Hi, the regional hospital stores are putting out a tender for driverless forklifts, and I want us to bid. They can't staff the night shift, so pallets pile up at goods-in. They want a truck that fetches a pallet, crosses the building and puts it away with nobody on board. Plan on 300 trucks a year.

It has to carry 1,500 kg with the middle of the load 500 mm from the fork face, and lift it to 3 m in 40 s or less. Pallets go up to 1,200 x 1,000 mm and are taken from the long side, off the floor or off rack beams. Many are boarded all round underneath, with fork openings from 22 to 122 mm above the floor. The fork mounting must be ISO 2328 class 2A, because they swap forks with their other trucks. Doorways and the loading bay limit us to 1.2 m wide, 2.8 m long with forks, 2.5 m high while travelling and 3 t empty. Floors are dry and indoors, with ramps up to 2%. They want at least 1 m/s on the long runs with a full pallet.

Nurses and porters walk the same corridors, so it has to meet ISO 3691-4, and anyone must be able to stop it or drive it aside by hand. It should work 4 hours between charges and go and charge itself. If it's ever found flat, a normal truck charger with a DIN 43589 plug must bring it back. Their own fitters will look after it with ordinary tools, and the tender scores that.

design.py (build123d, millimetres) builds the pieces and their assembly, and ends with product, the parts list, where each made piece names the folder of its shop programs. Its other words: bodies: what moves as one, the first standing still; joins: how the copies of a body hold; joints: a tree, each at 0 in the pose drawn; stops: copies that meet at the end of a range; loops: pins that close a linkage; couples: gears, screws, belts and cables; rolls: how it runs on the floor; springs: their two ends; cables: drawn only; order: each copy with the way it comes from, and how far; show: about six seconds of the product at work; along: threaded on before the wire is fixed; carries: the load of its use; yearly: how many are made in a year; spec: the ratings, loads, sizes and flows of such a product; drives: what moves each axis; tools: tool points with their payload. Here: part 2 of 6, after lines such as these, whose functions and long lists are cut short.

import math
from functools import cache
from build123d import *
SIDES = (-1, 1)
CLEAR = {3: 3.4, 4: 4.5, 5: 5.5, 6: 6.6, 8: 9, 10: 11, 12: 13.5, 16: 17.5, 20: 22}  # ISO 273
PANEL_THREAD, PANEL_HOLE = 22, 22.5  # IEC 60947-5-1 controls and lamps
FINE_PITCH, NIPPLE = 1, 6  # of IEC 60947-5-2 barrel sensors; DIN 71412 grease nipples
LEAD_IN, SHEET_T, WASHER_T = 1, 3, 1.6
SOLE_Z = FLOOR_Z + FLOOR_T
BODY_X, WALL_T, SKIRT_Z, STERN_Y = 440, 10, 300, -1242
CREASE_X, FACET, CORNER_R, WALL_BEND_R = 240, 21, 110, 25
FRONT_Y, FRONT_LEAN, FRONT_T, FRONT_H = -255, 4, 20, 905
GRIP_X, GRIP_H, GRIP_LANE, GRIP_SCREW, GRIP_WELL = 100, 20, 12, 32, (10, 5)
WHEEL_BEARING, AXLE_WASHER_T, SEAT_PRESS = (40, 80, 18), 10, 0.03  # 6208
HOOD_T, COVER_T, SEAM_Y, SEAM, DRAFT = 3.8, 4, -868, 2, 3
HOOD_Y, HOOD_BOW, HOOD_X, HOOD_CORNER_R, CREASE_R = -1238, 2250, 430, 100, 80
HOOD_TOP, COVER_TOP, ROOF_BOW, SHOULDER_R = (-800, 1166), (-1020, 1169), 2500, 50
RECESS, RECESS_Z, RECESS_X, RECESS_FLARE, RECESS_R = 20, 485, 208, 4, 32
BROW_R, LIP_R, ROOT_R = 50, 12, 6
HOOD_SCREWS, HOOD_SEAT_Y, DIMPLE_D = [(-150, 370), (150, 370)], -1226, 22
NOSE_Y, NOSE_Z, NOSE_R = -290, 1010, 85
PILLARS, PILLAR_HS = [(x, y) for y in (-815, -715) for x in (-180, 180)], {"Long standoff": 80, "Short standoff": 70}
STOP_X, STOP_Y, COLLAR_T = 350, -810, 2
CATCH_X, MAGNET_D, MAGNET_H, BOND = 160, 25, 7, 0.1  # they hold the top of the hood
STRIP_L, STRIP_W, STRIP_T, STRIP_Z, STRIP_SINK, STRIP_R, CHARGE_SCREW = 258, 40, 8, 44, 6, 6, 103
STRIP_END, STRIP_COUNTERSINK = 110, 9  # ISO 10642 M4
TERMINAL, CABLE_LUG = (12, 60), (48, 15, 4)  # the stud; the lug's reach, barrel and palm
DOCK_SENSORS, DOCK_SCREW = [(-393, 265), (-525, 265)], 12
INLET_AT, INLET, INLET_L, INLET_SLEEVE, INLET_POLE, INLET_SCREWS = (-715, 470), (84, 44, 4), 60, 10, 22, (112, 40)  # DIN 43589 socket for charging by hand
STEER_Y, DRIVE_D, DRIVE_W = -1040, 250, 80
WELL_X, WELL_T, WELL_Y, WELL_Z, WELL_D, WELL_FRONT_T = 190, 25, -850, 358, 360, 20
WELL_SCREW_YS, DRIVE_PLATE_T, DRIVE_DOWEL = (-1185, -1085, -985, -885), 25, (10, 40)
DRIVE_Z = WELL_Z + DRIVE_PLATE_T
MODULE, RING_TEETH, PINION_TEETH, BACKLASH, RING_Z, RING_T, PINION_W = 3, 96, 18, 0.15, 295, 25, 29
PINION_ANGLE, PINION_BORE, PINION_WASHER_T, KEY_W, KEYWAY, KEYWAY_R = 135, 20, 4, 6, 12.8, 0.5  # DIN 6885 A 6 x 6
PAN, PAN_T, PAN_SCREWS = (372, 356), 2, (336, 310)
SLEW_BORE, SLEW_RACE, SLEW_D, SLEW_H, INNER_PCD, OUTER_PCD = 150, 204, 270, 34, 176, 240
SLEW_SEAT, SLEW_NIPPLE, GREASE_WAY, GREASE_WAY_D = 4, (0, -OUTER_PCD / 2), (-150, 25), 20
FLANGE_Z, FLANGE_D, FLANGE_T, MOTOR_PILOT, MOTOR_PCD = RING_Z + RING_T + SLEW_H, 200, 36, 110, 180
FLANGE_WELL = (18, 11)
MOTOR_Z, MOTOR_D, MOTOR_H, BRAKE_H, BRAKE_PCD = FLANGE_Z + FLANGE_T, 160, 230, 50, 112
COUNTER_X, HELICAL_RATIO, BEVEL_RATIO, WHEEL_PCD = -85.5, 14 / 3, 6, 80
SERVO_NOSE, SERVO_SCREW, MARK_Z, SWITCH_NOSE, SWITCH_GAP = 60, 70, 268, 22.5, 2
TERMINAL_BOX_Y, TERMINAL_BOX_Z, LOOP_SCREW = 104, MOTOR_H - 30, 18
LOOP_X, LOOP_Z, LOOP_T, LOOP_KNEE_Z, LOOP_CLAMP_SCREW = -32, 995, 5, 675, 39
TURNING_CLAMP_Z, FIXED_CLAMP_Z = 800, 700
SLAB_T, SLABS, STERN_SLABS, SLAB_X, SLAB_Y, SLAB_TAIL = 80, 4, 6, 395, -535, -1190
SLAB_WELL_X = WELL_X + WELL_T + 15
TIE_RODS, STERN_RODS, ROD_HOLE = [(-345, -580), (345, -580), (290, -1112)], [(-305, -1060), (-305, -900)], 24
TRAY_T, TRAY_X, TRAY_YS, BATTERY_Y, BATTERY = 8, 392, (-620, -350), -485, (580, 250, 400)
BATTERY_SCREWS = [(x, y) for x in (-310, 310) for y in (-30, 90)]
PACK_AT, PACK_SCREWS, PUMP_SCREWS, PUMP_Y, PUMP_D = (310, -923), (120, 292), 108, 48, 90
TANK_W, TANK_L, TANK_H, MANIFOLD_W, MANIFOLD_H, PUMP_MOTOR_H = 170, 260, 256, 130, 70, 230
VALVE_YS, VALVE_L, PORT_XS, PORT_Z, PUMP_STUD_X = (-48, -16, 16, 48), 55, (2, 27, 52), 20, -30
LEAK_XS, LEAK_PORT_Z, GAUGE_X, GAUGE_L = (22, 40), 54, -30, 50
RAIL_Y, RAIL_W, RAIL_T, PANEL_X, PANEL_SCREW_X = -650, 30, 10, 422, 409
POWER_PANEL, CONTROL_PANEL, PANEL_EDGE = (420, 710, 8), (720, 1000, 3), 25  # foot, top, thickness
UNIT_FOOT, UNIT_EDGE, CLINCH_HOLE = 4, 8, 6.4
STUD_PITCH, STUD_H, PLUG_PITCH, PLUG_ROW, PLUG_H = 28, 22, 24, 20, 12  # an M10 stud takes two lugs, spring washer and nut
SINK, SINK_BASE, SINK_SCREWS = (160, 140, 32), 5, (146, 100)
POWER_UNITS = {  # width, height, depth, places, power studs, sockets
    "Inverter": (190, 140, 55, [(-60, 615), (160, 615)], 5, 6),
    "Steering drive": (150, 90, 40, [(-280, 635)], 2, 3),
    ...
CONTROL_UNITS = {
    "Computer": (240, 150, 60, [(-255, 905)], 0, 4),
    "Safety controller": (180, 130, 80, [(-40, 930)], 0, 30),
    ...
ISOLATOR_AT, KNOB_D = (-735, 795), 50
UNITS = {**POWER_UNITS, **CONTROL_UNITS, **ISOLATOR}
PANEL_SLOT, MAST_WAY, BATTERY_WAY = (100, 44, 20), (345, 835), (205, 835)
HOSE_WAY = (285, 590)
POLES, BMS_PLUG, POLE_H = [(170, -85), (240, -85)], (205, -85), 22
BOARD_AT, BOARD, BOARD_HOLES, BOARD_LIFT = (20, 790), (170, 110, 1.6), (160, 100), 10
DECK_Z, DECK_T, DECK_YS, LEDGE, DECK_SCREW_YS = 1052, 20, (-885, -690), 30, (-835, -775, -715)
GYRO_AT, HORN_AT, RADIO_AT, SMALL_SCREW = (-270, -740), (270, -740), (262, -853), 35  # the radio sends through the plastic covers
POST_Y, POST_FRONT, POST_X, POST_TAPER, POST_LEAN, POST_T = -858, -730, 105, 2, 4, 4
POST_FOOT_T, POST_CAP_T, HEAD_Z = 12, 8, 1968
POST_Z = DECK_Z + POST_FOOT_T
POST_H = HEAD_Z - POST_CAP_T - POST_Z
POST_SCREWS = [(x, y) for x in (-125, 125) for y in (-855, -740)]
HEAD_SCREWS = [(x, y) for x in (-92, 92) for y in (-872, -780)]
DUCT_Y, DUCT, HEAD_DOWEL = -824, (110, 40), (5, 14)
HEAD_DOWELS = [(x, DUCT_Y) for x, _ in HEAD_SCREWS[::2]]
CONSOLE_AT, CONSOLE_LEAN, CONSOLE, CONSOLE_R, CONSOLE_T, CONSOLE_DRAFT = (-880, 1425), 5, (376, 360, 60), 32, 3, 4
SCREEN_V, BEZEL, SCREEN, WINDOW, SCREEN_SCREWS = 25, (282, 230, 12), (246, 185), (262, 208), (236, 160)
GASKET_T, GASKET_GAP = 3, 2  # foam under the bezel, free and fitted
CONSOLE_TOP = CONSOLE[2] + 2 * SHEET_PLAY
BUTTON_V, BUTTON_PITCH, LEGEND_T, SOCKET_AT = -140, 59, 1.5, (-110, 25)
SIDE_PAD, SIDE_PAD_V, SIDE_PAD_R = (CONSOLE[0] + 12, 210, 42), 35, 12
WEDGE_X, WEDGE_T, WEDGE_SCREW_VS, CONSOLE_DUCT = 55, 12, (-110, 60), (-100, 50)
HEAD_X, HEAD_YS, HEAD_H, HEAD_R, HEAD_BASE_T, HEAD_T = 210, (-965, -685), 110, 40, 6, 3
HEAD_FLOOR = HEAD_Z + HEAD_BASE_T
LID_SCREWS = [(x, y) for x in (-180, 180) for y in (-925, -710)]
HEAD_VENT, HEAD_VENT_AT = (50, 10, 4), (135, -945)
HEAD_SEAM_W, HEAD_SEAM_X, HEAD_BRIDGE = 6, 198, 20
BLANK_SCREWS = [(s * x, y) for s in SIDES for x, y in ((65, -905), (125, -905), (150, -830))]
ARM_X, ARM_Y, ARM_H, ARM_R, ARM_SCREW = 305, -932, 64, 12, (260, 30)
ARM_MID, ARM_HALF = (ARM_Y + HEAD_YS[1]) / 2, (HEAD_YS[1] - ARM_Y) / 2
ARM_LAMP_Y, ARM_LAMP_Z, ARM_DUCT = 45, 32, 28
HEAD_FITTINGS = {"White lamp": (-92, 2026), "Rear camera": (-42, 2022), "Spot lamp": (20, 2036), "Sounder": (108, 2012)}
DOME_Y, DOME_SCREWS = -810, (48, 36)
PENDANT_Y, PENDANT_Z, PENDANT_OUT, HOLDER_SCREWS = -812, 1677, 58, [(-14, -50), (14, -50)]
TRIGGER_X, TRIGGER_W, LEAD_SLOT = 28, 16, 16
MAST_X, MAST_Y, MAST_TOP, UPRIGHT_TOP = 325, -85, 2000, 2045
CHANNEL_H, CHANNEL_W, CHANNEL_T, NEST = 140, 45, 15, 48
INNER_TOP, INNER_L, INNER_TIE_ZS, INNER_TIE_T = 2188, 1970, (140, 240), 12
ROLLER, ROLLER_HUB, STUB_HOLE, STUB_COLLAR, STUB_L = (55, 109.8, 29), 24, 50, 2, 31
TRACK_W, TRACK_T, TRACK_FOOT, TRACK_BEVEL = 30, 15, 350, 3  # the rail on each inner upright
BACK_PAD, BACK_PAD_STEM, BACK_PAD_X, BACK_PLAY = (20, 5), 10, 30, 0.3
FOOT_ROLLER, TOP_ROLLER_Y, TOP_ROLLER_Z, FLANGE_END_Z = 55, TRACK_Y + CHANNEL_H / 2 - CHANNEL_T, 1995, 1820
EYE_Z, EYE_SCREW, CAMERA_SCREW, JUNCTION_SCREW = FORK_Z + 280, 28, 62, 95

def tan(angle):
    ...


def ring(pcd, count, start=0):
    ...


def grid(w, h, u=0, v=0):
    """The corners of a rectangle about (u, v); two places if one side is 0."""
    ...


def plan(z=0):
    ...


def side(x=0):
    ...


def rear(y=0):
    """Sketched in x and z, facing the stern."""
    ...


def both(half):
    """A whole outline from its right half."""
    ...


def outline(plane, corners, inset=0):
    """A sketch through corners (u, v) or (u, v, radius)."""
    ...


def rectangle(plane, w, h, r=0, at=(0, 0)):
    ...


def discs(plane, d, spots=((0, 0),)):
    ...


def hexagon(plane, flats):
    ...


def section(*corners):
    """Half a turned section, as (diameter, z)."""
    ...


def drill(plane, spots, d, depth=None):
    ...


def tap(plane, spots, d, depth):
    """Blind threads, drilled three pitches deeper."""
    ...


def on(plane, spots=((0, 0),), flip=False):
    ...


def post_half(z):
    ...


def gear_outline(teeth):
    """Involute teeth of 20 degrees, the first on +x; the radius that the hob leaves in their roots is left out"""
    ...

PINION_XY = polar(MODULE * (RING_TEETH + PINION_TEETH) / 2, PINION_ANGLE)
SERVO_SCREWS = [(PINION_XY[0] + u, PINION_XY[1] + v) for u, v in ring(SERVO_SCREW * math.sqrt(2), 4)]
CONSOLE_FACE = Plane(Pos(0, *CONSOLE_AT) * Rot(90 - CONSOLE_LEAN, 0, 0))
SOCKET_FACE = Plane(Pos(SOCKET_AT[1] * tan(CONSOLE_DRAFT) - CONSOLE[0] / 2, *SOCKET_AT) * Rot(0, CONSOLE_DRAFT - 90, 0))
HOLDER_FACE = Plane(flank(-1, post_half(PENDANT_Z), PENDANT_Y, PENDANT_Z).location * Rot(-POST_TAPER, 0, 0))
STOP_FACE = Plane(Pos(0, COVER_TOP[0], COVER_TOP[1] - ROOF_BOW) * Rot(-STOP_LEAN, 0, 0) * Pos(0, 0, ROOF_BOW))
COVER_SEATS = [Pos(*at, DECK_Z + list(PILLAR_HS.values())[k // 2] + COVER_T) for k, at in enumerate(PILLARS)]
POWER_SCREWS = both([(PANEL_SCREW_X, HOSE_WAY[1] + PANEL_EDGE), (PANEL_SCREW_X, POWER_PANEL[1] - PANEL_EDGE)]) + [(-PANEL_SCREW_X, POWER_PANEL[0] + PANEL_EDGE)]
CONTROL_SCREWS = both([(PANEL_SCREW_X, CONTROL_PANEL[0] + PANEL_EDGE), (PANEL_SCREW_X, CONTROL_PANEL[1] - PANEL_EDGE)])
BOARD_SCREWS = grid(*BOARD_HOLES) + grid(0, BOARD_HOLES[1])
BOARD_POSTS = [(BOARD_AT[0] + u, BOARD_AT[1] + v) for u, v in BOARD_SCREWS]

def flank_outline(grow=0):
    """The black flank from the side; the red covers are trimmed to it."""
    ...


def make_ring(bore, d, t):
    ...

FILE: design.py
def plain_strip():
    with BuildPart() as strip:
        extrude(rectangle(plan(), STRIP_L, STRIP_W, STRIP_R), STRIP_T)
        Hole(TERMINAL[0] / 2)
    return strip.part


def make_charging_strip():
    """Its copper stud is screwed in and brazed, and the lug is clamped between nuts on the stud: no contact pressure goes through the block. Sunk screws hold its ends down."""
    plain = plain_strip()
    with BuildPart() as strip:
        add(plain)
        with Locations(*on(plan(STRIP_T), grid(2 * STRIP_END, 0))):
            CounterSinkHole(CLEAR[4] / 2, STRIP_COUNTERSINK / 2, counter_sink_angle=90)
    return strip.part


def make_charging_socket():
    """Behind its flap, a charger reaches the battery past the charging contactor, so also when the battery is flat and the controls are dead."""
    w, h, r = INLET
    with BuildPart() as inlet:
        extrude(rectangle(plan(), *INLET), -INLET_L)
        extrude(rectangle(plan(), INLET_SCREWS[0] + 18, h + 18, 6), UNIT_FOOT)
        extrude(rectangle(plan(UNIT_FOOT), w + 4, h + 4, r), 8)
        extrude(discs(side(), 10, [(h / 2 + 2, UNIT_FOOT + 4)]), w / 2 - r, both=True)
        extrude(discs(plan(-INLET_L), 18, grid(2 * INLET_POLE, 0)) + discs(plan(-INLET_L), 8), -INLET_SLEEVE)
        drill(plan(), grid(*INLET_SCREWS), CLEAR[5])
    return inlet.part


def make_cable_lug():
    reach, barrel, palm = CABLE_LUG
    with BuildPart() as lug:
        extrude(rectangle(plan(), 38, 28, 10, (5, 0)), palm)
        extrude(discs(side(18), barrel, [(0, barrel / 2 + 1)]), reach - 18)
        Hole(6.5)
    return lug.part


def make_dock_sensor():
    with BuildPart() as sensor:
        extrude(rectangle(plan(), 36, 16, 3), 4)
        extrude(rectangle(plan(), 14, 34, 2, (0, 7)), 12)
        drill(plan(), grid(2 * DOCK_SCREW, 0), CLEAR[4])
    return sensor.part


# ---- Hood and top cover


def roof_outline(top, drop, brow, inset):
    """The red body from the side, drop under its roof line."""
    foot, sky = SKIRT_Z - 60, NOSE_Z + 300
    with BuildSketch() as sketch:
        add(outline(plan(), [(STERN_Y - 50, sky), (STERN_Y - 50, foot), *((NOSE_Y + (NOSE_Z - z) * tan(FRONT_LEAN), z) for z in (foot, sky))], drop + inset))
        with Locations((top[0], top[1] - ROOF_BOW)):
            Circle(ROOF_BOW - drop - inset, mode=Mode.INTERSECT)
        if brow:
            with Locations((HOOD_Y + HOOD_BOW, SKIRT_Z)):
                Circle(HOOD_BOW - drop - inset, mode=Mode.INTERSECT)
            fillet(sketch.vertices().sort_by(Axis.Y)[-1], brow - inset)
        fillet(sketch.vertices().sort_by_distance((NOSE_Y, NOSE_Z + 50, 0))[0], NOSE_R - drop - inset)
    return side() * sketch.face()


def sink(form, walls, floor, inset):
    """Sinks the recessed panel, and blends its rim and its root."""
    skin = form.part
    add(walls - floor, mode=Mode.SUBTRACT)
    for other, radius in ((skin, LIP_R - inset), (floor, ROOT_R + inset)):
        shells = walls.shell(), other.shell()
        fillet([e for e in form.edges() if e.length > RECESS + 5 and all(s.distance_to(e @ 0.5) < 0.01 for s in shells)], radius)


def dimple(seat, inset, flare):
    """A flared well that sinks a screw head."""
    r = DIMPLE_D / 2 + inset * tan(45 - flare / 2)
    well = outline(Plane(seat.origin, seat.x_dir + seat.y_dir, seat.x_dir - seat.y_dir), [(0, -inset), (r, -inset, 4 + inset), (r + 14 * tan(flare), 14 - inset), (0, 14 - inset)])
    revolve(well, Axis(seat.origin, seat.z_dir), mode=Mode.SUBTRACT)


@cache
def hood_form(inset=0):
    """The hood as a solid, inset from its outer face; it runs on past its trimmed edges."""
    reach, corner_y = 520, HOOD_Y + (HOOD_X - CREASE_X) * tan(FACET)
    stern = both([(CREASE_X, HOOD_Y, CREASE_R), (HOOD_X, corner_y, HOOD_CORNER_R), (HOOD_X + reach * tan(DRAFT), corner_y + reach)])
    bow = Axis((0, HOOD_Y + HOOD_BOW, SKIRT_Z), (-1, 0, 0))
    panel = both([(RECESS_X, RECESS_Z, RECESS_R), (RECESS_X + 800 * tan(RECESS_FLARE), RECESS_Z + 800)])
    with BuildPart() as walls:
        extrude(outline(rear(HOOD_Y), panel, -inset), -reach, taper=DRAFT)
    with BuildPart() as floor:
        extrude(roof_outline(HOOD_TOP, RECESS, BROW_R, inset), BODY_X, both=True)
    with BuildPart() as form:
        revolve(outline(plan(SKIRT_Z), stern, inset).rotate(bow, -3), bow, 32)
        extrude(roof_outline(HOOD_TOP, 0, 0, inset), 2 * BODY_X, both=True, mode=Mode.INTERSECT)
        split(bisect_by=rear(SEAM_Y + 20 + inset))
        split(bisect_by=plan(SKIRT_Z - 20 - inset))
        fillet(form.faces().sort_by(Axis.Z)[-1].edges().sort_by(Axis.Y)[:-1], SHOULDER_R - inset)
        sink(form, walls.part, floor.part, inset)
        for seat in on(rear(HOOD_SEAT_Y), HOOD_SCREWS):
            dimple(Plane(seat), inset, 20)
            fillet(form.edges(Select.LAST).filter_by(GeomType.BSPLINE), ROOT_R - inset)
    return form.part


@cache
def cover_form(inset=0):
    low, high = NOSE_Z - 30, COVER_TOP[1] + 20
    half = lambda z: BODY_X + (NOSE_Z + 40 - z) * tan(DRAFT)
    groove = lambda z: RECESS_X + (z - RECESS_Z) * tan(RECESS_FLARE) - (SEAM_Y - HOOD_Y) * tan(DRAFT)
    with BuildPart() as walls:
        extrude(outline(rear(), both([(groove(z), z) for z in (low - 20, high)]), -inset), -STERN_Y)
    with BuildPart() as floor:
        extrude(roof_outline(COVER_TOP, RECESS, 0, inset), BODY_X, both=True)
    with BuildPart() as form:
        extrude(outline(rear(), both([(half(z), z) for z in (low - 2 * inset, high)]), inset), 20 + inset - SEAM_Y)
        extrude(roof_outline(COVER_TOP, 0, 0, inset), 2 * BODY_X, both=True, mode=Mode.INTERSECT)
        fillet([e for e in form.edges() if abs(e.center().X) > CREASE_X and e.center().Z > low + 1 and e.center().Y > SEAM_Y], SHOULDER_R - inset)
        sink(form, walls.part, floor.part, inset)
        for seat in COVER_SEATS:
            dimple(Plane(seat), inset, 60)
    return form.part


def make_hood():
    outside, inside = hood_form(), hood_form(HOOD_T)
    with BuildPart() as hood:
        add(outside)
        split(bisect_by=rear(SEAM_Y))
        split(bisect_by=plan(SKIRT_Z + SEAM))
        add(inside, mode=Mode.SUBTRACT)
        extrude(flank_outline(SEAM), 2 * BODY_X, both=True, mode=Mode.SUBTRACT)
        drill(rear(HOOD_SEAT_Y), HOOD_SCREWS, CLEAR[8], 2 * HOOD_T)
    return hood.part


def make_hood_bracket():
    """Bonded under the hood's roof; a magnet on the deck draws its leg."""
    face, t = DECK_YS[0] - MAGNET_H, SHEET_T
    roof = lambda y: HOOD_TOP[1] - ROOF_BOW + math.sqrt((ROOF_BOW - RECESS - HOOD_T - BOND) ** 2 - (y - HOOD_TOP[0]) ** 2)
    foot, toe = DECK_Z - DECK_T - 5, face - 40
    fall = t * (roof(face) - roof(toe)) / (face - toe)
    with BuildPart() as bracket:
        extrude(outline(side(), [(face, foot), (face, roof(face), 2 * t), (toe, roof(toe)), (toe + fall, roof(toe) - t), (face - t, roof(face) - t - fall, t), (face - t, foot)]), 15, both=True)
    return bracket.part


def make_hood_magnet():
    with BuildPart() as magnet:
        revolve(section((0, -8), (4, -8), (4, 0), (MAGNET_D, 0), (MAGNET_D, MAGNET_H), (0, MAGNET_H)))
    return magnet.part


def post_notch(plane):
    return rectangle(plane, 2 * POST_X + 4, 2 * (POST_FRONT - SEAM_Y), 8, (0, SEAM_Y))


def make_top_cover():
    outside, inside = cover_form(), cover_form(COVER_T)
    with BuildPart() as cover:
        add(outside)
        split(bisect_by=rear(SEAM_Y + SEAM), keep=Keep.BOTTOM)
        split(bisect_by=plan(NOSE_Z))
        add(inside, mode=Mode.SUBTRACT)
        extrude(flank_outline(SEAM), 2 * BODY_X, both=True, mode=Mode.SUBTRACT)
        extrude(post_notch(plan(NOSE_Z)), 200, mode=Mode.SUBTRACT)
        drill(plan(NOSE_Z), PILLARS, CLEAR[6])
        drill(STOP_FACE, grid(2 * STOP_X, 0), PANEL_HOLE, 2 * COVER_T)
    return cover.part


# ---- Drive and steering


def make_drive_plate():
    with BuildPart() as plate:
        extrude(outline(plan(), both([(WELL_X + WELL_T + 5, HOOD_SEAT_Y + HOOD_T - STEER_Y, 12), (WELL_X + WELL_T + 5, WELL_Y + WELL_FRONT_T - STEER_Y, 12)])), DRIVE_PLATE_T)
        Hole(SLEW_RACE / 2 + 3)
        extrude(discs(plan(), SLEW_D), SLEW_SEAT, mode=Mode.SUBTRACT)  # centres the slewing bearing, and so sets the gears' mesh
        drill(plan(), [SLEW_NIPPLE], NIPPLE)
        drill(plan(), [GREASE_WAY], GREASE_WAY_D)  # over the ring gear's teeth
        drill(plan(), [PINION_XY], SERVO_NOSE)
        drill(plan(), ring(OUTER_PCD, 8, 22.5), CLEAR[10])
        drill(plan(), SERVO_SCREWS + grid(*PAN_SCREWS), 6)
        drill(plan(), grid(2 * WELL_X + WELL_T, 0), DRIVE_DOWEL[0])
        drill(plan(), both([(WELL_X + WELL_T / 2, y - STEER_Y) for y in WELL_SCREW_YS]), CLEAR[12])
        tap(rear(HOOD_SEAT_Y + HOOD_T - STEER_Y), [(x, z - WELL_Z) for x, z in HOOD_SCREWS], 8, 20)
    return plate.part


def make_gear_guard():
    """It keeps fingers and floor dirt out of the steering gears."""
    half, high, t = PAN[1] / 2, PILLAR_HS["Short standoff"] - 2, PAN_T
    with BuildPart() as guard:
        extrude(outline(side(), both([(half, 0, 2 * t), (half, high), (half - t, high), (half - t, t, t)])), PAN[0] / 2, both=True)
        Hole(114)
        drill(plan(), [PINION_XY], 40)
        drill(plan(), grid(*PAN_SCREWS), CLEAR[6])
    return guard.part


def make_ring_gear():
    with BuildPart() as gear:
        extrude(gear_outline(RING_TEETH), RING_T, dir=(0, 0, 1))
        Hole(SLEW_BORE / 2)
        drill(plan(), ring(INNER_PCD, 8, 22.5), CLEAR[10])
    return gear.part


def make_pinion():
    with BuildPart() as pinion:
        extrude(gear_outline(PINION_TEETH), PINION_W, dir=(0, 0, 1))
        Hole(PINION_BORE / 2)
        extrude(rectangle(plan(), KEYWAY, KEY_W, KEYWAY_R, (KEYWAY / 2, 0)), PINION_W, mode=Mode.SUBTRACT)
    return pinion.part


def make_pinion_washer():
    return make_ring(CLEAR[6], 32, PINION_WASHER_T)


def make_motor_flange():
    pilot = SLEW_BORE - 0.1
    with BuildPart() as flange:
        revolve(section((MOTOR_PILOT, -4), (pilot - 2 * LEAD_IN, -4), (pilot, LEAD_IN - 4), (pilot, 0), (FLANGE_D - 2, 0), (FLANGE_D, 1), (FLANGE_D, FLANGE_T - 1), (FLANGE_D - 2, FLANGE_T), (MOTOR_PILOT + 2 * LEAD_IN, FLANGE_T), (MOTOR_PILOT, FLANGE_T - LEAD_IN)))
        with Locations(*on(plan(FLANGE_T), ring(INNER_PCD, 8, 22.5))):
            CounterBoreHole(CLEAR[10] / 2, FLANGE_WELL[0] / 2, FLANGE_WELL[1])
        drill(plan(), ring(MOTOR_PCD, 4, 45), 8)
    return flange.part


def make_slewing_inner():
    with BuildPart() as inner:
        revolve(section((SLEW_BORE, 0), (SLEW_RACE, 0), (SLEW_RACE, 13), (SLEW_RACE + 12, 19), (SLEW_RACE, 25), (SLEW_RACE, SLEW_H), (SLEW_BORE, SLEW_H)))
        drill(plan(), ring(INNER_PCD, 8, 22.5), CLEAR[10])
    return inner.part


def make_slewing_outer():
    race, pilot, top = SLEW_RACE + 0.2, SLEW_D - 0.06, SLEW_H + SLEW_SEAT
    with BuildPart() as outer:
        revolve(section((pilot, 0), (race, 0), (race, 9), (race + 12, 15), (race, 21), (race, top), (pilot - 2 * LEAD_IN, top), (pilot, top - LEAD_IN)))
        drill(plan(), ring(OUTER_PCD, 8, 22.5), 10)
        drill(plan(top), [SLEW_NIPPLE], 4, top - 13)
        extrude(discs(rear(), 3, [(0, 15)]), -SLEW_NIPPLE[1], mode=Mode.SUBTRACT)
    return outer.part


def make_gearbox_case():
    axle = [(0, DRIVE_D / 2)]
    with BuildPart() as case:
        extrude(discs(plan(DRIVE_D + 4), 220), RING_Z - DRIVE_D - 4)
        extrude(discs(plan(DRIVE_D + 4), 160, [(COUNTER_X, 0)]), 26)
        extrude(discs(plan(RING_Z), SLEW_BORE - 0.1), 45)
        extrude(discs(side(-135), 156, axle), 85)
        extrude(outline(side(-128), both([(66, DRIVE_D / 2), (48, DRIVE_D + 6)])), 76)
        extrude(discs(side(-135), 14, [(u, v + DRIVE_D / 2) for u, v in ring(130, 8)]), -6)
        extrude(discs(plan(259), 144, [(COUNTER_X, 0)]), 16, mode=Mode.SUBTRACT)
        extrude(discs(plan(259), 36.1), 90, mode=Mode.SUBTRACT)
        extrude(discs(plan(160), 30.1, [(COUNTER_X, 0)]), 100, mode=Mode.SUBTRACT)
        extrude(discs(side(-108), 138, axle), 49, mode=Mode.SUBTRACT)
        extrude(discs(side(-128.2), 45.1, axle), 80, mode=Mode.SUBTRACT)
        drill(plan(RING_Z), ring(INNER_PCD, 8, 22.5), 10, 19)
    return case.part


def make_gearbox_input():
    with BuildPart() as pinion:
        revolve(section((0, 259.2), (30, 259.2), (30, 276), (36, 276), (36, MOTOR_Z - 10), (20, MOTOR_Z - 10), (20, MOTOR_Z - 52), (0, MOTOR_Z - 52)))
        extrude(rectangle(plan(MOTOR_Z - 52), KEYWAY, KEY_W, at=(KEYWAY / 2, 0)), 42, mode=Mode.SUBTRACT)
    return pinion.part


def make_gearbox_countershaft():
    with BuildPart() as shaft:
        revolve(section((0, 165), (18, 165), (26, 192), (26, 196), (30, 196), (30, 259.2), (140, 259.2), (140, 274.8), (0, 274.8)))
    return shaft.part


def make_gearbox_output():
    with BuildPart() as shaft:
        revolve(section((0, -128), (45, -128), (45, -75.5), (80, -75.5), (130, -72), (130, -59.2), (45, -59.2), (45, -49), (110, -49), (110, -30), (45, -30), (45, -20), (0, -20)))
        drill(plan(-30), ring(WHEEL_PCD, 5), 12, 19)
    return shaft.part


def make_drive_wheel():
    half = DRIVE_W / 2
    with BuildPart() as wheel:
        revolve(section((45.1, -30), (150, -30), (170, -half), (DRIVE_D, -half, 8), (DRIVE_D, half, 8), (175, half), (160, -16), (45.1, -16)))
        drill(plan(), ring(WHEEL_PCD, 5), CLEAR[12])
    return wheel.part


def make_traction_stator():
    with BuildPart() as motor:
        revolve(section((25.1, -4), (MOTOR_PILOT - 0.05, -4), (MOTOR_PILOT - 0.05, 0), (FLANGE_D, 0), (FLANGE_D, 10), (MOTOR_D, 10), (MOTOR_D, 45), (MOTOR_D - 8, 45), (MOTOR_D - 8, MOTOR_H - 45), (MOTOR_D, MOTOR_H - 45), (MOTOR_D, MOTOR_H, 6), (25.1, MOTOR_H), (25.1, MOTOR_H - 35), (91, MOTOR_H - 35), (91, 35), (25.1, 35)))
        extrude(rectangle(rear(TERMINAL_BOX_Y), 84, 44, 5, (0, TERMINAL_BOX_Z)), 44)
        extrude(discs(plan(MOTOR_H - 8), 10, row(3, STUD_PITCH, TERMINAL_BOX_Y - GRIP_LANE)), STUD_H)
        drill(rear(TERMINAL_BOX_Y), both([(LOOP_SCREW, TERMINAL_BOX_Z)]), 6, 14)
        drill(plan(), ring(MOTOR_PCD, 4, 45), CLEAR[8], 10)
        drill(plan(MOTOR_H), ring(BRAKE_PCD, 3, 30), 6, 14)
    return motor.part


def make_traction_rotor():
    with BuildPart() as rotor:
        revolve(section((0, -50), (20, -50), (20, -10), (25, -10), (25, 35.2), (90, 35.2), (90, MOTOR_H - 35.2), (25, MOTOR_H - 35.2), (25, MOTOR_H + 2), (20, MOTOR_H + 2), (20, MOTOR_H + 30), (12, MOTOR_H + 30), (12, MOTOR_H + BRAKE_H + 22), (0, MOTOR_H + BRAKE_H + 22)))
        for z, long in ((-46, 32), (MOTOR_H + 4, 18)):
            extrude(rectangle(plan(z), KEYWAY - 0.3, KEY_W, at=(KEYWAY / 2 - 0.15, 0)), long)
    return rotor.part


def make_brake_magnet():
    with BuildPart() as brake:
        revolve(section((44, 0), (130, 0), (130, 6), (124, 6), (124, 20), (130, 20), (130, BRAKE_H, 2), (32, BRAKE_H), (32, 16.2), (98, 16.2), (98, 5.8), (44, 5.8)))
        drill(plan(), ring(BRAKE_PCD, 3, 30), CLEAR[6])
        drill(plan(BRAKE_H), grid(2 * SMALL_SCREW, 0), 4, 10)
    return brake.part


def make_brake_disc():
    with BuildPart() as disc:
        revolve(section((20, 6), (95, 6), (95, 16), (20, 16)))
        extrude(rectangle(plan(), KEYWAY, KEY_W, at=(KEYWAY / 2, 0)), 20, mode=Mode.SUBTRACT)
    return disc.part


def eared_foot(screw=SMALL_SCREW):
    """The foot of a small bought unit, for two M4 screws."""
    extrude(rectangle(plan(), 2 * screw + 12, 16, 5), UNIT_FOOT)
    drill(plan(), grid(2 * screw, 0), CLEAR[4])


def make_traction_encoder():
    with BuildPart() as encoder:
        eared_foot()
        revolve(section((0, 0), (58, 0), (58, 34, 3), (0, 34)))
        extrude(discs(rear(-25), 12, [(0, 20)]), 18)
        Hole(6.05, 26)
    return encoder.part


def make_loop_bracket():
    """It turns with the motor and clamps its cables on the steering axis, so that no twist reaches studs or plugs."""
    t, foot, top = LOOP_T, MOTOR_Z + TERMINAL_BOX_Z - 15, TURNING_CLAMP_Z + 12
    neck, mitre, wing = LOOP_KNEE_Z + TERMINAL_BOX_Y - GRIP_LANE, t * tan(22.5), LOOP_CLAMP_SCREW + 10
    with BuildPart() as bracket:
        extrude(outline(side(), [(TERMINAL_BOX_Y, foot), (TERMINAL_BOX_Y, LOOP_KNEE_Z, t), (GRIP_LANE, neck, 2 * t), (GRIP_LANE, top),
                                 (GRIP_LANE + t, top), (GRIP_LANE + t, neck + mitre, t), (TERMINAL_BOX_Y + t, LOOP_KNEE_Z + mitre, 2 * t), (TERMINAL_BOX_Y + t, foot)]), wing, both=True)
        extrude(outline(rear(), both([(LOOP_SCREW + 12, foot, 5), (LOOP_SCREW + 12, top - 24, 5), (wing, top - 24, 5), (wing, top, 5)])), -MOTOR_D, mode=Mode.INTERSECT)
        drill(rear(), both([(LOOP_SCREW, MOTOR_Z + TERMINAL_BOX_Z)]), CLEAR[6])
        drill(rear(), both([(LOOP_CLAMP_SCREW, TURNING_CLAMP_Z)]), 5)
    return bracket.part


def make_loop_hanger():
    """It hangs from the deck. The steering loop slides in its window, and is clamped at its foot."""
    foot, sill, wing, half = FIXED_CLAMP_Z - 12, LOOP_Z - PANEL_SLOT[1] / 2 - 15, LOOP_CLAMP_SCREW + 10, PANEL_SLOT[0] / 2 + 18
    with BuildPart() as hanger:
        extrude(outline(rear(), both([(wing, foot, 5), (wing, foot + 24, 5), (25, foot + 48, 15), (25, sill - 40, 15), (half, sill, 15), (half, DECK_Z, 5)])), LOOP_T)
        extrude(rectangle(rear(), *PANEL_SLOT, (0, LOOP_Z)), LOOP_T, mode=Mode.SUBTRACT)
        drill(rear(), both([(LOOP_CLAMP_SCREW, DECK_Z - DECK_T / 2)]), CLEAR[6])
        drill(rear(), both([(LOOP_CLAMP_SCREW, FIXED_CLAMP_Z)]), 5)
    return hanger.part


def make_steering_motor():
    with BuildPart() as motor:
        extrude(rectangle(plan(), 86, 86, 6), 12)
        revolve(section((0, -58), (SERVO_NOSE - 2, -58), (SERVO_NOSE - 0.04, -56), (SERVO_NOSE - 0.04, 0), (80, 0), (80, 95), (0, 95)))
        extrude(rectangle(plan(95), 60, 60, 9), 115)
        extrude(discs(plan(210), 56), 30)
        extrude(discs(side(20), 16, [(0, 190), (0, 225)]), 28)
        revolve(section((0, -58), (25.1, -58), (25.1, 15), (60, 15), (60, 45), (0, 45)), mode=Mode.SUBTRACT)
        drill(plan(), grid(SERVO_SCREW, SERVO_SCREW), CLEAR[6], 12)
    return motor.part


def make_steering_shaft():
    """Its origin is the pinion's lower face."""
    carrier = DRIVE_Z - RING_Z + 2 + 15
    with BuildPart() as shaft:
        revolve(section((0, 1), (PINION_BORE - 1, 1), (PINION_BORE - 0.03, 1.5), (PINION_BORE - 0.03, PINION_W), (25, PINION_W), (25, carrier + 0.1), (59, carrier + 0.1), (59, carrier + 29.9), (0, carrier + 29.9)))
        extrude(rectangle(plan(4), KEYWAY - 0.3, KEY_W - 0.04, 0.4, (KEYWAY / 2 - 0.15, 0)), 22)
        Hole(3, 17)
    return shaft.part


def make_barrel_sensor(d, proud, sunk, flats):
    """A threaded sensor, with its lock nut on z = 0."""
    with BuildPart() as sensor:
        revolve(section((0, -sunk), (d, -sunk), (d, proud - 3), (d - 2, proud - 3), (d - 2, proud), (0, proud)))
        extrude(hexagon(plan(), flats), 4)
    return sensor.part


def make_proximity_switch():
    return make_barrel_sensor(12, SWITCH_NOSE, WELL_T, 17)


# ---- Ballast, battery, hydraulic pack and electrics


def ballast(*tongue):
    well_y = WELL_Y + WELL_FRONT_T + 18
    extrude(outline(plan(), both([*tongue, (SLAB_X, SLAB_Y, 20), (SLAB_X, SLAB_TAIL + 105, 30), (SLAB_X - 105, SLAB_TAIL, 30), (SLAB_WELL_X, SLAB_TAIL, 20), (SLAB_WELL_X, well_y, 15)])), SLAB_T)
    drill(plan(), TIE_RODS + STERN_RODS, ROD_HOLE)


def make_ballast_slab():
    with BuildPart() as slab:
        ballast()
    return slab.part


def make_top_slab():
    """Its tongue carries the battery tray."""
    with BuildPart() as slab:
        ballast((150, TRAY_YS[1], 20), (150, SLAB_Y, 40))
        tap(plan(SLAB_T), grid(*PACK_SCREWS, *PACK_AT), 10, 20)
    return slab.part


def make_stern_slab():
    """Stacked on the left of the drive unit, where it balances the power pack."""
    with BuildPart() as slab:
        extrude(outline(plan(), [(-SLAB_X, WELL_Y, 20), (-SLAB_X, STEER_Y, 30), (-315, -1115, 30), (-SLAB_WELL_X, -1115, 20), (-SLAB_WELL_X, WELL_Y, 20)]), SLAB_T)
        drill(plan(), STERN_RODS, ROD_HOLE)
    return slab.part

def make_battery_tray():
    with BuildPart() as tray:
        extrude(outline(rear(TRAY_YS[1]), both([(TRAY_X, 0, 10 + TRAY_T), (TRAY_X, 65), (TRAY_X - TRAY_T, 65), (TRAY_X - TRAY_T, TRAY_T, 10)])), TRAY_YS[1] - TRAY_YS[0])
        drill(plan(), [(x, y + BATTERY_Y) for x, y in BATTERY_SCREWS], 8)
        drill(plan(), TIE_RODS[:2], CLEAR[20])
    return tray.part


def make_battery():
    w, long, high = BATTERY
    with BuildPart() as battery:
        extrude(rectangle(plan(), w + 66, 160, 8, (0, 30)), UNIT_FOOT)
        extrude(rectangle(plan(), w, long, 8), high - 25)
        extrude(rectangle(plan(high - 25), w + 6, long + 6, 10), 25)
        extrude(discs(plan(high), 22, POLES), POLE_H + 8)
        extrude(discs(plan(high), 16, [BMS_PLUG]), POLE_H + 8)
        for s in SIDES:
            extrude(outline(side(s * 270), both([(30, high), (30, high + 50, 25)])), 3, both=True)
        drill(side(), [(0, high + 25)], 26)
        drill(plan(), BATTERY_SCREWS, CLEAR[8])
    return battery.part


def make_oil_tank():
    """It is filled with 8.5 l; a full lift draws 4.8 l and leaves 40 of oil over the strainer."""
    with BuildPart() as tank:
        extrude(rectangle(plan(), TANK_W, TANK_L + 60, 10), 6)
        extrude(rectangle(plan(), TANK_W, TANK_L, 20), TANK_H)
        extrude(discs(plan(TANK_H), 28, [(30, 30 - TANK_L / 2)]), 22)
        extrude(rectangle(rear(-TANK_L / 2), 24, 130, 10, (0, 150)), 8)  # level gauge
        extrude(rectangle(plan(6), TANK_W - 4, TANK_L - 4, 18), TANK_H - 20, mode=Mode.SUBTRACT)
        drill(plan(TANK_H), [(0, PUMP_Y)], PUMP_D + 0.2, 14)
        drill(plan(TANK_H), grid(PUMP_SCREWS, PUMP_SCREWS, 0, PUMP_Y), 8, 12)
        drill(plan(), grid(*PACK_SCREWS), CLEAR[10])
    return tank.part


def make_valve_manifold():
    """The gear pump and its strainer hang from it into the tank."""
    with BuildPart() as manifold:
        extrude(rectangle(plan(), MANIFOLD_W, MANIFOLD_W, 3), MANIFOLD_H)
        revolve(section((0, 0), (PUMP_D, 0), (PUMP_D, -12), (18, -12), (18, -205), (62, -205), (62, -235), (0, -235)))
        extrude(rectangle(plan(), 60, 76, 18), -95)
        extrude(discs(side(-MANIFOLD_W / 2), 30, [(y, MANIFOLD_H / 2) for y in VALVE_YS]), -VALVE_L)  # tilt forward, tilt back, lower, lift
        extrude(discs(rear(-MANIFOLD_W / 2), 22, [(GAUGE_X, MANIFOLD_H / 2)]), GAUGE_L)  # pressure sensor
        extrude(discs(rear(MANIFOLD_W / 2), 20, [(x, PORT_Z) for x in PORT_XS]), -18)  # G3/8 ports
        extrude(discs(rear(MANIFOLD_W / 2), 14, [(x, LEAK_PORT_Z) for x in LEAK_XS]), -18)  # G1/8 ports to the tank
        drill(plan(), grid(PUMP_SCREWS, PUMP_SCREWS), CLEAR[8])
    return manifold.part


def make_pump_motor():
    with BuildPart() as motor:
        revolve(section((0, 0), (126, 0), (126, PUMP_MOTOR_H, 10), (0, PUMP_MOTOR_H)))
        extrude(rectangle(plan(), MANIFOLD_W, MANIFOLD_W, 3), 10)
        extrude(discs(plan(PUMP_MOTOR_H), 10, [at[::-1] for at in row(3, STUD_PITCH, PUMP_STUD_X)]), STUD_H)
        drill(plan(), grid(PUMP_SCREWS, PUMP_SCREWS), CLEAR[8])
    return motor.part


def unit_screws(units):
    return [p for w, h, _, places, *_ in units.values() for at in places for p in grid(w - 2 * UNIT_EDGE, (h - 2 * UNIT_EDGE) * (h > 80), *at)]


def make_power_panel():
    """It leads the inverters' heat to the sinks on its back."""
    foot, top, t = POWER_PANEL
    with BuildPart() as panel:
        extrude(outline(rear(), [(-PANEL_X, foot, 8), (HOSE_WAY[0], foot, 8), (*HOSE_WAY, 15), (PANEL_X, HOSE_WAY[1], 8), (PANEL_X, top, 8), (-PANEL_X, top, 8)]), t)
        drill(rear(), POWER_SCREWS, CLEAR[8])
        drill(rear(), unit_screws(POWER_UNITS) + [p for at in UNITS["Inverter"][3] for p in grid(*SINK_SCREWS, *at)], 5)
    return panel.part


def make_heat_sink():
    """The blower at its end drives air along the fins."""
    w, h, deep = SINK
    with BuildPart() as cooler:
        extrude(rectangle(plan(), w, h), SINK_BASE)
        extrude([rectangle(plan(), 2, h, at=at) for at in row(17, 8, 0)], deep)
        extrude(rectangle(plan(1), w - 24, deep, at=(0, (h + deep) / 2)), deep - 1)
        drill(plan(), grid(*SINK_SCREWS), CLEAR[5])
    return cooler.part


def make_control_panel():
    foot, top, t = CONTROL_PANEL
    with BuildPart() as panel:
        extrude(rectangle(rear(), 2 * PANEL_X, top - foot, 8, (0, (foot + top) / 2)), t)
        drill(rear(), CONTROL_SCREWS, CLEAR[8])
        drill(rear(), unit_screws(CONTROL_UNITS), CLINCH_HOLE)
        drill(rear(), BOARD_POSTS, 3)
        for at in (MAST_WAY, BATTERY_WAY):
            extrude(rectangle(rear(), *PANEL_SLOT, at), t, mode=Mode.SUBTRACT)
    return panel.part


def row(count, pitch, v):
    return [((k - (count - 1) / 2) * pitch, v) for k in range(count)]


def sockets(name):
    """A unit's sockets, row by row from the lower left."""
    w, h, *_, plugs = UNITS[name]
    columns = min(plugs, (w - 4 * UNIT_EDGE) // PLUG_PITCH)
    return [at for k in range(plugs // columns) for at in row(columns, PLUG_PITCH, k * PLUG_ROW - h / 4)]


def make_unit(name):
    """A bought electrical unit: its foot and case, keyed sockets on its face, and power studs or cooling fins over them."""
    w, h, deep, _, studs, plugs = UNITS[name]
    with BuildPart() as unit:
        extrude(rectangle(plan(), w, h, 4), UNIT_FOOT)
        extrude(rectangle(plan(), w - 4 * UNIT_EDGE, h, 4), deep)
        chamfer(unit.edges().group_by(Axis.Z)[-1], 2)
        if studs:
            extrude(discs(plan(deep), 10, row(studs, STUD_PITCH, h / 4)), STUD_H)
        if name == "Computer":
            extrude([rectangle(plan(deep), 3, h / 2, at=at) for at in row((w - 50) // 12, 12, h / 5)], 6)
        if plugs:
            extrude([rectangle(plan(deep), 18, 12, 2, at) for at in sockets(name)], PLUG_H)
        drill(plan(), unit_screws({name: (w, h, deep, [(0, 0)])}), CLEAR[5])
    return unit.part


def make_isolator():
    """Its knob lies flush in a hole of the right flank."""
    case = make_unit("Isolator")
    with BuildPart() as isolator:
        add(case)
        extrude(discs(plan(), KNOB_D), -1)
        extrude(rectangle(plan(), 10, KNOB_D - 4, 4), -WALL_T)
    return isolator.part


def make_io_board():
    with BuildPart() as board:
        extrude(rectangle(plan(), *BOARD[:2]), BOARD[2])
        drill(plan(), BOARD_SCREWS, 3.2)
    return board.part


def make_small_unit(w, h, deep, screw=SMALL_SCREW, lenses=()):
    with BuildPart() as unit:
        eared_foot(screw)
        extrude(rectangle(plan(), w, h, 4), deep)
        chamfer(unit.edges().group_by(Axis.Z)[-1], 1.5)
        for u in lenses:
            drill(plan(deep), [(u, 0)], 14, 1)
    return unit.part


def make_horn():
    with BuildPart() as horn:
        eared_foot()
        revolve(section((0, 0), (40, 0), (40, 14), (56, 18), (56, 30), (30, 36), (0, 36)))
    return horn.part


def make_deck():
    with BuildPart() as deck:
        extrude(outline(plan(), both([(PANEL_X, y, 10) for y in DECK_YS])), -DECK_T)
        extrude(rectangle(plan(), *DUCT, 15, (0, DUCT_Y)), -DECK_T, mode=Mode.SUBTRACT)
        drill(plan(), both([(PANEL_SCREW_X, y) for y in DECK_SCREW_YS]), CLEAR[8])
        drill(plan(), both([(STOP_X, STOP_Y - 8)]), 24)
        drill(plan(), POST_SCREWS, 10)
        drill(plan(), PILLARS, 6)
        tap(rear(DECK_YS[0]), both([(CATCH_X, -DECK_T / 2)]), 4, 10)
        tap(rear(DECK_YS[0]), grid(2 * LOOP_CLAMP_SCREW, 0, LOOP_X, -DECK_T / 2), 6, 14)
        tap(plan(), grid(2 * SMALL_SCREW, 0, *GYRO_AT) + grid(2 * SMALL_SCREW, 0, *HORN_AT) + grid(2 * CAMERA_SCREW, 0, *RADIO_AT), 4, 10)
    return deck.part


# ---- Post, console and head


def make_post():
    top = POST_Z + POST_H
    shape = lambda more: both([(post_half(z), z) for z in (POST_Z - more, top + more)])
    with BuildPart() as room:
        extrude(outline(rear(POST_Y + POST_T), shape(40), POST_T), -200)
        fillet(room.edges().group_by(Axis.Y)[0].sort_by(SortBy.LENGTH)[-2:], POST_T + 1)
    with BuildPart() as post:
        extrude(outline(rear(POST_Y), shape(20)), -150)
        fillet(post.edges().group_by(Axis.Y)[0].sort_by(SortBy.LENGTH)[-2:], 2 * POST_T + 1)
        add(room.part, mode=Mode.SUBTRACT)
        extrude(outline(side(), [(POST_Y - 5, POST_Z), (POST_FRONT, POST_Z), (POST_FRONT - POST_H * tan(POST_LEAN), top), (POST_Y - 5, top)]), 2 * POST_X, both=True, mode=Mode.INTERSECT)
        drill(rear(POST_Y), [(0, CONSOLE_AT[1] + CONSOLE_DUCT[0])], CONSOLE_DUCT[1])
        drill(HOLDER_FACE, HOLDER_SCREWS, 4, 2 * POST_T)
    return post.part


def make_post_front():
    with BuildPart() as plate:
        extrude(outline(rear(), both([(post_half(POST_Z + z) - POST_T - 0.02, z) for z in (0.3, POST_H + 2.1)])), POST_T)
    return plate.part


def post_flange(screws, d, t):
    (x, y0), (_, y1) = screws[-2:]
    extrude(rectangle(plan(), 2 * x + 3.6 * d, y1 - y0 + 5 * d, 10, (0, (y0 + y1) / 2)), t)
    extrude(rectangle(plan(), *DUCT, 15, (0, DUCT_Y)), t, mode=Mode.SUBTRACT)
    drill(plan(), screws, CLEAR[d])


def make_post_foot():
    with BuildPart() as foot:
        post_flange(POST_SCREWS, 10, POST_FOOT_T)
    return foot.part


def make_post_cap():
    with BuildPart() as cap:
        post_flange(HEAD_SCREWS, 6, POST_CAP_T)
        drill(plan(), HEAD_DOWELS, HEAD_DOWEL[0])
    return cap.part


def make_console_wedge():
    seat = CONSOLE_FACE.offset(-CONSOLE_T)
    low, high = (seat.from_local_coords((0, v)) for v in (WEDGE_SCREW_VS[0] - 30, WEDGE_SCREW_VS[1] + 20))
    with BuildPart() as wedge:
        extrude(outline(side(), [(POST_Y, low.Z), (POST_Y, high.Z), (high.Y, high.Z), (low.Y, low.Z)]), WEDGE_T / 2, both=True)
        drill(seat, [(0, v) for v in WEDGE_SCREW_VS], 6)
    return wedge.part


def make_console_back():
    with BuildPart() as back:
        extrude(rectangle(plan(), *CONSOLE[:2], CONSOLE_R), -CONSOLE_T)
        extrude(rectangle(plan(), *SIDE_PAD[:2], SIDE_PAD_R, (0, SIDE_PAD_V)), -CONSOLE_T)
        drill(plan(), both([(WEDGE_X, v) for v in WEDGE_SCREW_VS]), CLEAR[6])
        drill(plan(), grid(*SCREEN_SCREWS, 0, SCREEN_V), CLEAR[5])
        drill(plan(), [(0, CONSOLE_DUCT[0])], CONSOLE_DUCT[1])
    return back.part


def console_form(inset=0, past=0):
    grow = past * tan(CONSOLE_DRAFT) - inset
    with BuildPart() as pads:
        extrude(rectangle(plan(-past), SIDE_PAD[0] + 2 * grow, SIDE_PAD[1] + 2 * grow, SIDE_PAD_R + grow, (0, SIDE_PAD_V)), SIDE_PAD[2] + past - inset, taper=CONSOLE_DRAFT)
        fillet(pads.edges().group_by(Axis.Z)[-1], 8 - inset)
    with BuildPart() as form:
        extrude(rectangle(plan(-past), CONSOLE[0] + 2 * grow, CONSOLE[1] + 2 * grow, CONSOLE_R + grow), CONSOLE[2] + past - inset, taper=CONSOLE_DRAFT)
        fillet(form.edges().group_by(Axis.Z)[-1], 14 - inset)
        add(pads.part)
    return form.part


BUTTONS = [(k * BUTTON_PITCH, BUTTON_V) for k in range(-2, 3)]


def make_console_shell():
    outside, inside = console_form(), console_form(CONSOLE_T, 10)
    with BuildPart() as shell:
        add(outside)
        add(inside, mode=Mode.SUBTRACT)
        extrude(rectangle(plan(), *WINDOW, 10, (0, SCREEN_V)), CONSOLE[2], mode=Mode.SUBTRACT)
        drill(plan(CONSOLE[2]), BUTTONS, PANEL_HOLE, 2 * CONSOLE_T)
        drill(SOCKET_FACE, [(0, 0)], PANEL_HOLE, 2 * CONSOLE_T)
    return shell.part


def make_touchscreen():
    with BuildPart() as screen:
        extrude(rectangle(plan(CONSOLE_TOP + GASKET_GAP), *BEZEL[:2], 12), BEZEL[2] - GASKET_GAP)
        chamfer(screen.edges().group_by(Axis.Z)[-1], 4)
        extrude(rectangle(plan(CONSOLE_TOP + BEZEL[2]), SCREEN[0] + 3, SCREEN[1] + 3), -3, mode=Mode.SUBTRACT)
        extrude(rectangle(plan(CONSOLE_TOP + GASKET_GAP), WINDOW[0] - 1, WINDOW[1] - 1, 10), -36)
        extrude(discs(plan(), 14, grid(*SCREEN_SCREWS)), 30)
        drill(plan(), grid(*SCREEN_SCREWS), 5, 12)
    return screen.part


def make_screen_gasket():
    """Squeezed by a third, it presses the shell onto the console's back."""
    with BuildPart() as gasket:
        extrude(rectangle(plan(CONSOLE_TOP), BEZEL[0] - 2, BEZEL[1] - 2, 11), GASKET_T)
        extrude(rectangle(plan(CONSOLE_TOP), *WINDOW, 10), GASKET_T, mode=Mode.SUBTRACT)
    return gasket.part


def make_screen_glass():
    with BuildPart() as glass:
        extrude(rectangle(plan(CONSOLE_TOP + BEZEL[2] - 3), *SCREEN), 2)
    return glass.part


def head_plan(z, inset=0, more=0):
    return outline(plan(z), both([(HEAD_X, HEAD_YS[0], HEAD_R), (HEAD_X, HEAD_YS[1] + more)]), inset)


def arm_plan(z, inset=0, more=0):
    return outline(plan(z), [(HEAD_X + 1 - more, -ARM_HALF), (ARM_X, -ARM_HALF, ARM_R), (ARM_X, ARM_HALF, ARM_R), (HEAD_X + 1 - more, ARM_HALF)], inset)


def make_head_base():
    """Its middle panel is parted from the rim and the arms' floors by open seams, and hangs on a bridge at each corner."""
    (x, y0), (_, y1) = LID_SCREWS[-2:]
    with BuildPart() as base:
        extrude(head_plan(0), HEAD_BASE_T)
        extrude(rectangle(plan(), 2 * ARM_X, 2 * ARM_HALF, ARM_R, (0, ARM_MID)), HEAD_BASE_T)
        extrude(rectangle(plan(), *DUCT, 15, (0, DUCT_Y)), HEAD_BASE_T, mode=Mode.SUBTRACT)
        extrude([rectangle(plan(), *HEAD_VENT, at) for at in both([HEAD_VENT_AT])], HEAD_BASE_T, mode=Mode.SUBTRACT)
        extrude([rectangle(plan(), 2 * (x - HEAD_BRIDGE), HEAD_SEAM_W, 2, (0, y)) for y in (y0, y1)], HEAD_BASE_T, mode=Mode.SUBTRACT)
        extrude([rectangle(plan(), HEAD_SEAM_W, y1 - y0 - 2 * HEAD_BRIDGE, 2, at) for at in both([(HEAD_SEAM_X, (y0 + y1) / 2)])], HEAD_BASE_T, mode=Mode.SUBTRACT)
        drill(plan(), BLANK_SCREWS, 5)  # seats for optional sensors
        drill(plan(), HEAD_SCREWS + LID_SCREWS, 6)
        drill(plan(), HEAD_DOWELS, HEAD_DOWEL[0])
    return base.part


def make_head_wall():
    with BuildPart() as wall:
        extrude(head_plan(HEAD_FLOOR), HEAD_H)
        extrude(head_plan(HEAD_FLOOR, HEAD_T, 10), HEAD_H, mode=Mode.SUBTRACT)
        drill(rear(HEAD_YS[0]), list(HEAD_FITTINGS.values()), PANEL_HOLE)
        drill(side(), [(ARM_MID, HEAD_FLOOR + ARM_LAMP_Z)], ARM_DUCT)
    return wall.part


def make_head_front():
    with BuildPart() as plate:
        extrude(rectangle(rear(HEAD_YS[1]), 2 * (HEAD_X - HEAD_T), HEAD_H, at=(0, HEAD_FLOOR + HEAD_H / 2)), HEAD_T)
    return plate.part


def make_head_lid():
    with BuildPart() as lid:
        extrude(head_plan(0), HEAD_T)
        drill(plan(), LID_SCREWS, CLEAR[6])
        drill(plan(), grid(*DOME_SCREWS, 0, DOME_Y), CLEAR[4])
        drill(plan(), [(0, DOME_Y)], 20)
    return lid.part


def make_arm_wall():
    with BuildPart() as wall:
        extrude(arm_plan(0), ARM_H)
        extrude(arm_plan(0, HEAD_T, 10), ARM_H, mode=Mode.SUBTRACT)
        drill(side(ARM_X), both([(ARM_LAMP_Y, ARM_LAMP_Z)]), PANEL_HOLE)
        drill(rear(), [ARM_SCREW], CLEAR[6])
    return wall.part


def make_arm_lid():
    with BuildPart() as lid:
        extrude(arm_plan(ARM_H, 1, 1), HEAD_T)
    return lid.part


def make_arm_lug():
    with BuildPart() as lug:
        extrude(outline(rear(), both([(14, 0), (14, ARM_SCREW[1] + 12, 5)])), HEAD_BASE_T / 2, both=True)
        drill(rear(), [(0, ARM_SCREW[1])], 6)
    return lug.part


def make_navigation_lidar():
    with BuildPart() as dome:
        revolve(section((0, 0), (84, 0), (84, 14), (78, 14), (78, 52, 37), (0, 52)))
        drill(plan(), grid(*DOME_SCREWS), 4, 10)
    return dome.part


def fitting(*head):
    """A control or lamp for a 22 mm hole: its head over the panel, its thread and socket behind."""
    revolve(section((0, -28), (16, -28), (16, -16), (PANEL_THREAD, -16), (PANEL_THREAD, 0), *head))


def make_fitting(*head):
    with BuildPart() as part:
        fitting(*head)
    return part.part


BUTTON_HEAD = ((29, 0), (29, 5), (27, 7), (22, 7), (22, 9, 1), (0, 9))


def make_selector():
    with BuildPart() as switch:
        fitting(*BUTTON_HEAD)
        extrude(rectangle(plan(9), 5, 20, 2), 14)
    return switch.part


def make_legend_plate():
    with BuildPart() as plate:
        extrude(outline(plan(), both([(16, -27, 2), (16, 16, 15)])), LEGEND_T)
        Hole(PANEL_HOLE / 2)
    return plate.part


def make_pendant_socket():
    """With the pendant's plug in it, and its dust cap hanging on a strap."""
    with BuildPart() as part:
        fitting((34, 0), (34, 14), (28, 16), (28, 34), (14, 44), (0, 44))
        extrude(rectangle(plan(6), 6, 40, at=(0, -32)), 2)
        extrude(discs(plan(4), 28, [(0, -60)]), 12)
    return part.part


def make_projector(reach, dip):
    """A round lamp on a swivel stem, dipped toward the floor."""
    barrel = Plane(Pos(0, 0, reach) * Rot(dip, 0, 0))
    with BuildPart() as lamp:
        extrude(discs(barrel, 62), 28, both=True)
        fillet(lamp.edges().filter_by(GeomType.CIRCLE).sort_by(Axis.Y)[-1], 18)
        fitting((32, 0), (32, 6), (18, 8), (18, reach), (0, reach))
    return lamp.part


def make_projector_lens(reach, dip):
    with BuildPart() as lens:
        extrude(discs(Plane(Pos(0, 0, reach) * Rot(dip, 0, 0)).offset(28), 52), 8, taper=45)
    return lens.part


def make_pendant_holder():
    """The handle drops into it; lifted, the pendant's lead leaves through the slot."""
    t, out = SHEET_T, PENDANT_OUT + 32
    with BuildPart() as holder:
        extrude(outline(side(), [(-65, 0), (0, 0, 2 * t), (0, out), (-t, out), (-t, t, t), (-65, t)]), TRIGGER_X + 10, both=True)
        extrude(rectangle(rear(), 39, 39, 10, (0, PENDANT_OUT)), t, mode=Mode.SUBTRACT)
        extrude(rectangle(rear(), TRIGGER_X + 2, TRIGGER_W + 2, 2, (TRIGGER_X / 2, PENDANT_OUT)), t, mode=Mode.SUBTRACT)
        extrude(rectangle(rear(), LEAD_SLOT, 40, at=(0, out)), t, mode=Mode.SUBTRACT)
        drill(plan(), HOLDER_SCREWS, CLEAR[4])
    return holder.part


PENDANT_KEYS = grid(34, 40, -18, 50)


def make_pendant():
    with BuildPart() as pendant:
        extrude(outline(plan(), [(-62, 0, 10), (36, 0, 10), (26, 100, 10), (-76, 96, 10)]), 32, both=True)
        fillet(pendant.edges().group_by(Axis.Z)[0] + pendant.edges().group_by(Axis.Z)[-1], 5)
        extrude(rectangle(rear(), 38, 38, 10), 112, taper=2)
        extrude(outline(plan(), [(0, 2), (0, -90), (TRIGGER_X, -75, 12), (TRIGGER_X, 2)]), TRIGGER_W / 2, both=True)
        extrude(discs(rear(-112), 14), 25)
    return pendant.part


def make_pendant_keypad():
    with BuildPart() as keypad:
        extrude(rectangle(plan(32), 76, 78, 6, (-18, 50)), 1)
        extrude(discs(plan(33), 20, PENDANT_KEYS), 5)
        extrude(discs(plan(38), 28, PENDANT_KEYS[1:2]), 9)
    return keypad.part


# ---- Mast


def channel(long):
    """Rolled mast channel, its back on y = 0."""
    extrude(rectangle(plan(), CHANNEL_H, CHANNEL_W, at=(0, CHANNEL_W / 2)), long)
    extrude(rectangle(plan(), CHANNEL_H - 2 * CHANNEL_T, CHANNEL_W, at=(0, CHANNEL_W / 2 + CHANNEL_T)), long, mode=Mode.SUBTRACT)


def make_outer_upright():
    """The top roller stands out over the end of its front flange, where the foot roller also goes in. The two stay 352 apart at full lift, and then carry 15.7 kN."""
    long, top_roller = UPRIGHT_TOP - SOLE_Z, TOP_ROLLER_Z - SOLE_Z
    with BuildPart() as upright:
        channel(long)
        extrude(rectangle(plan(long), 2 * CHANNEL_T, CHANNEL_W, at=(CHANNEL_H / 2, CHANNEL_W / 2 + CHANNEL_T)), FLANGE_END_Z - UPRIGHT_TOP, mode=Mode.SUBTRACT)
        drill(rear(), [(TOP_ROLLER_Y - MAST_Y, top_roller)], STUB_HOLE)
        drill(side(-CHANNEL_H / 2), [(BACK_PAD_X, top_roller)], BACK_PAD_STEM, CHANNEL_T)
    return upright.part


def make_left_outer_upright():
    right = make_outer_upright()
    with BuildPart() as upright:
        mirror(right, Plane.YZ)
    return upright.part


def make_inner_upright():
    with BuildPart() as upright:
        channel(INNER_L)
        drill(rear(), [(0, FOOT_ROLLER)], STUB_HOLE)
    return upright.part


def make_mast_track():
    """On edge along the inner upright's web, it bears on the top roller through the whole lift. It has a fillet weld behind, and a flush one in the bevel beside the roller."""
    with BuildPart() as track:
        extrude(outline(plan(), [(0, -TRACK_T), (TRACK_W, -TRACK_T), (TRACK_W, 0), (TRACK_BEVEL, 0), (0, -TRACK_BEVEL)]), (INNER_L - TRACK_FOOT) / 2, both=True)
    return track.part


def make_back_pad():
    """The carriage's weight keeps the track on the top roller; the pad only catches it when a bump rocks the mast back."""
    (d, t), stem = BACK_PAD, BACK_PAD_STEM + SEAT_PRESS
    with BuildPart() as pad:
        revolve(section((0, -12), (stem - 1, -12), (stem, -11), (stem, 0), (d, 0), (d, t - LEAD_IN), (d - 2 * LEAD_IN, t), (0, t)))
    return pad.part
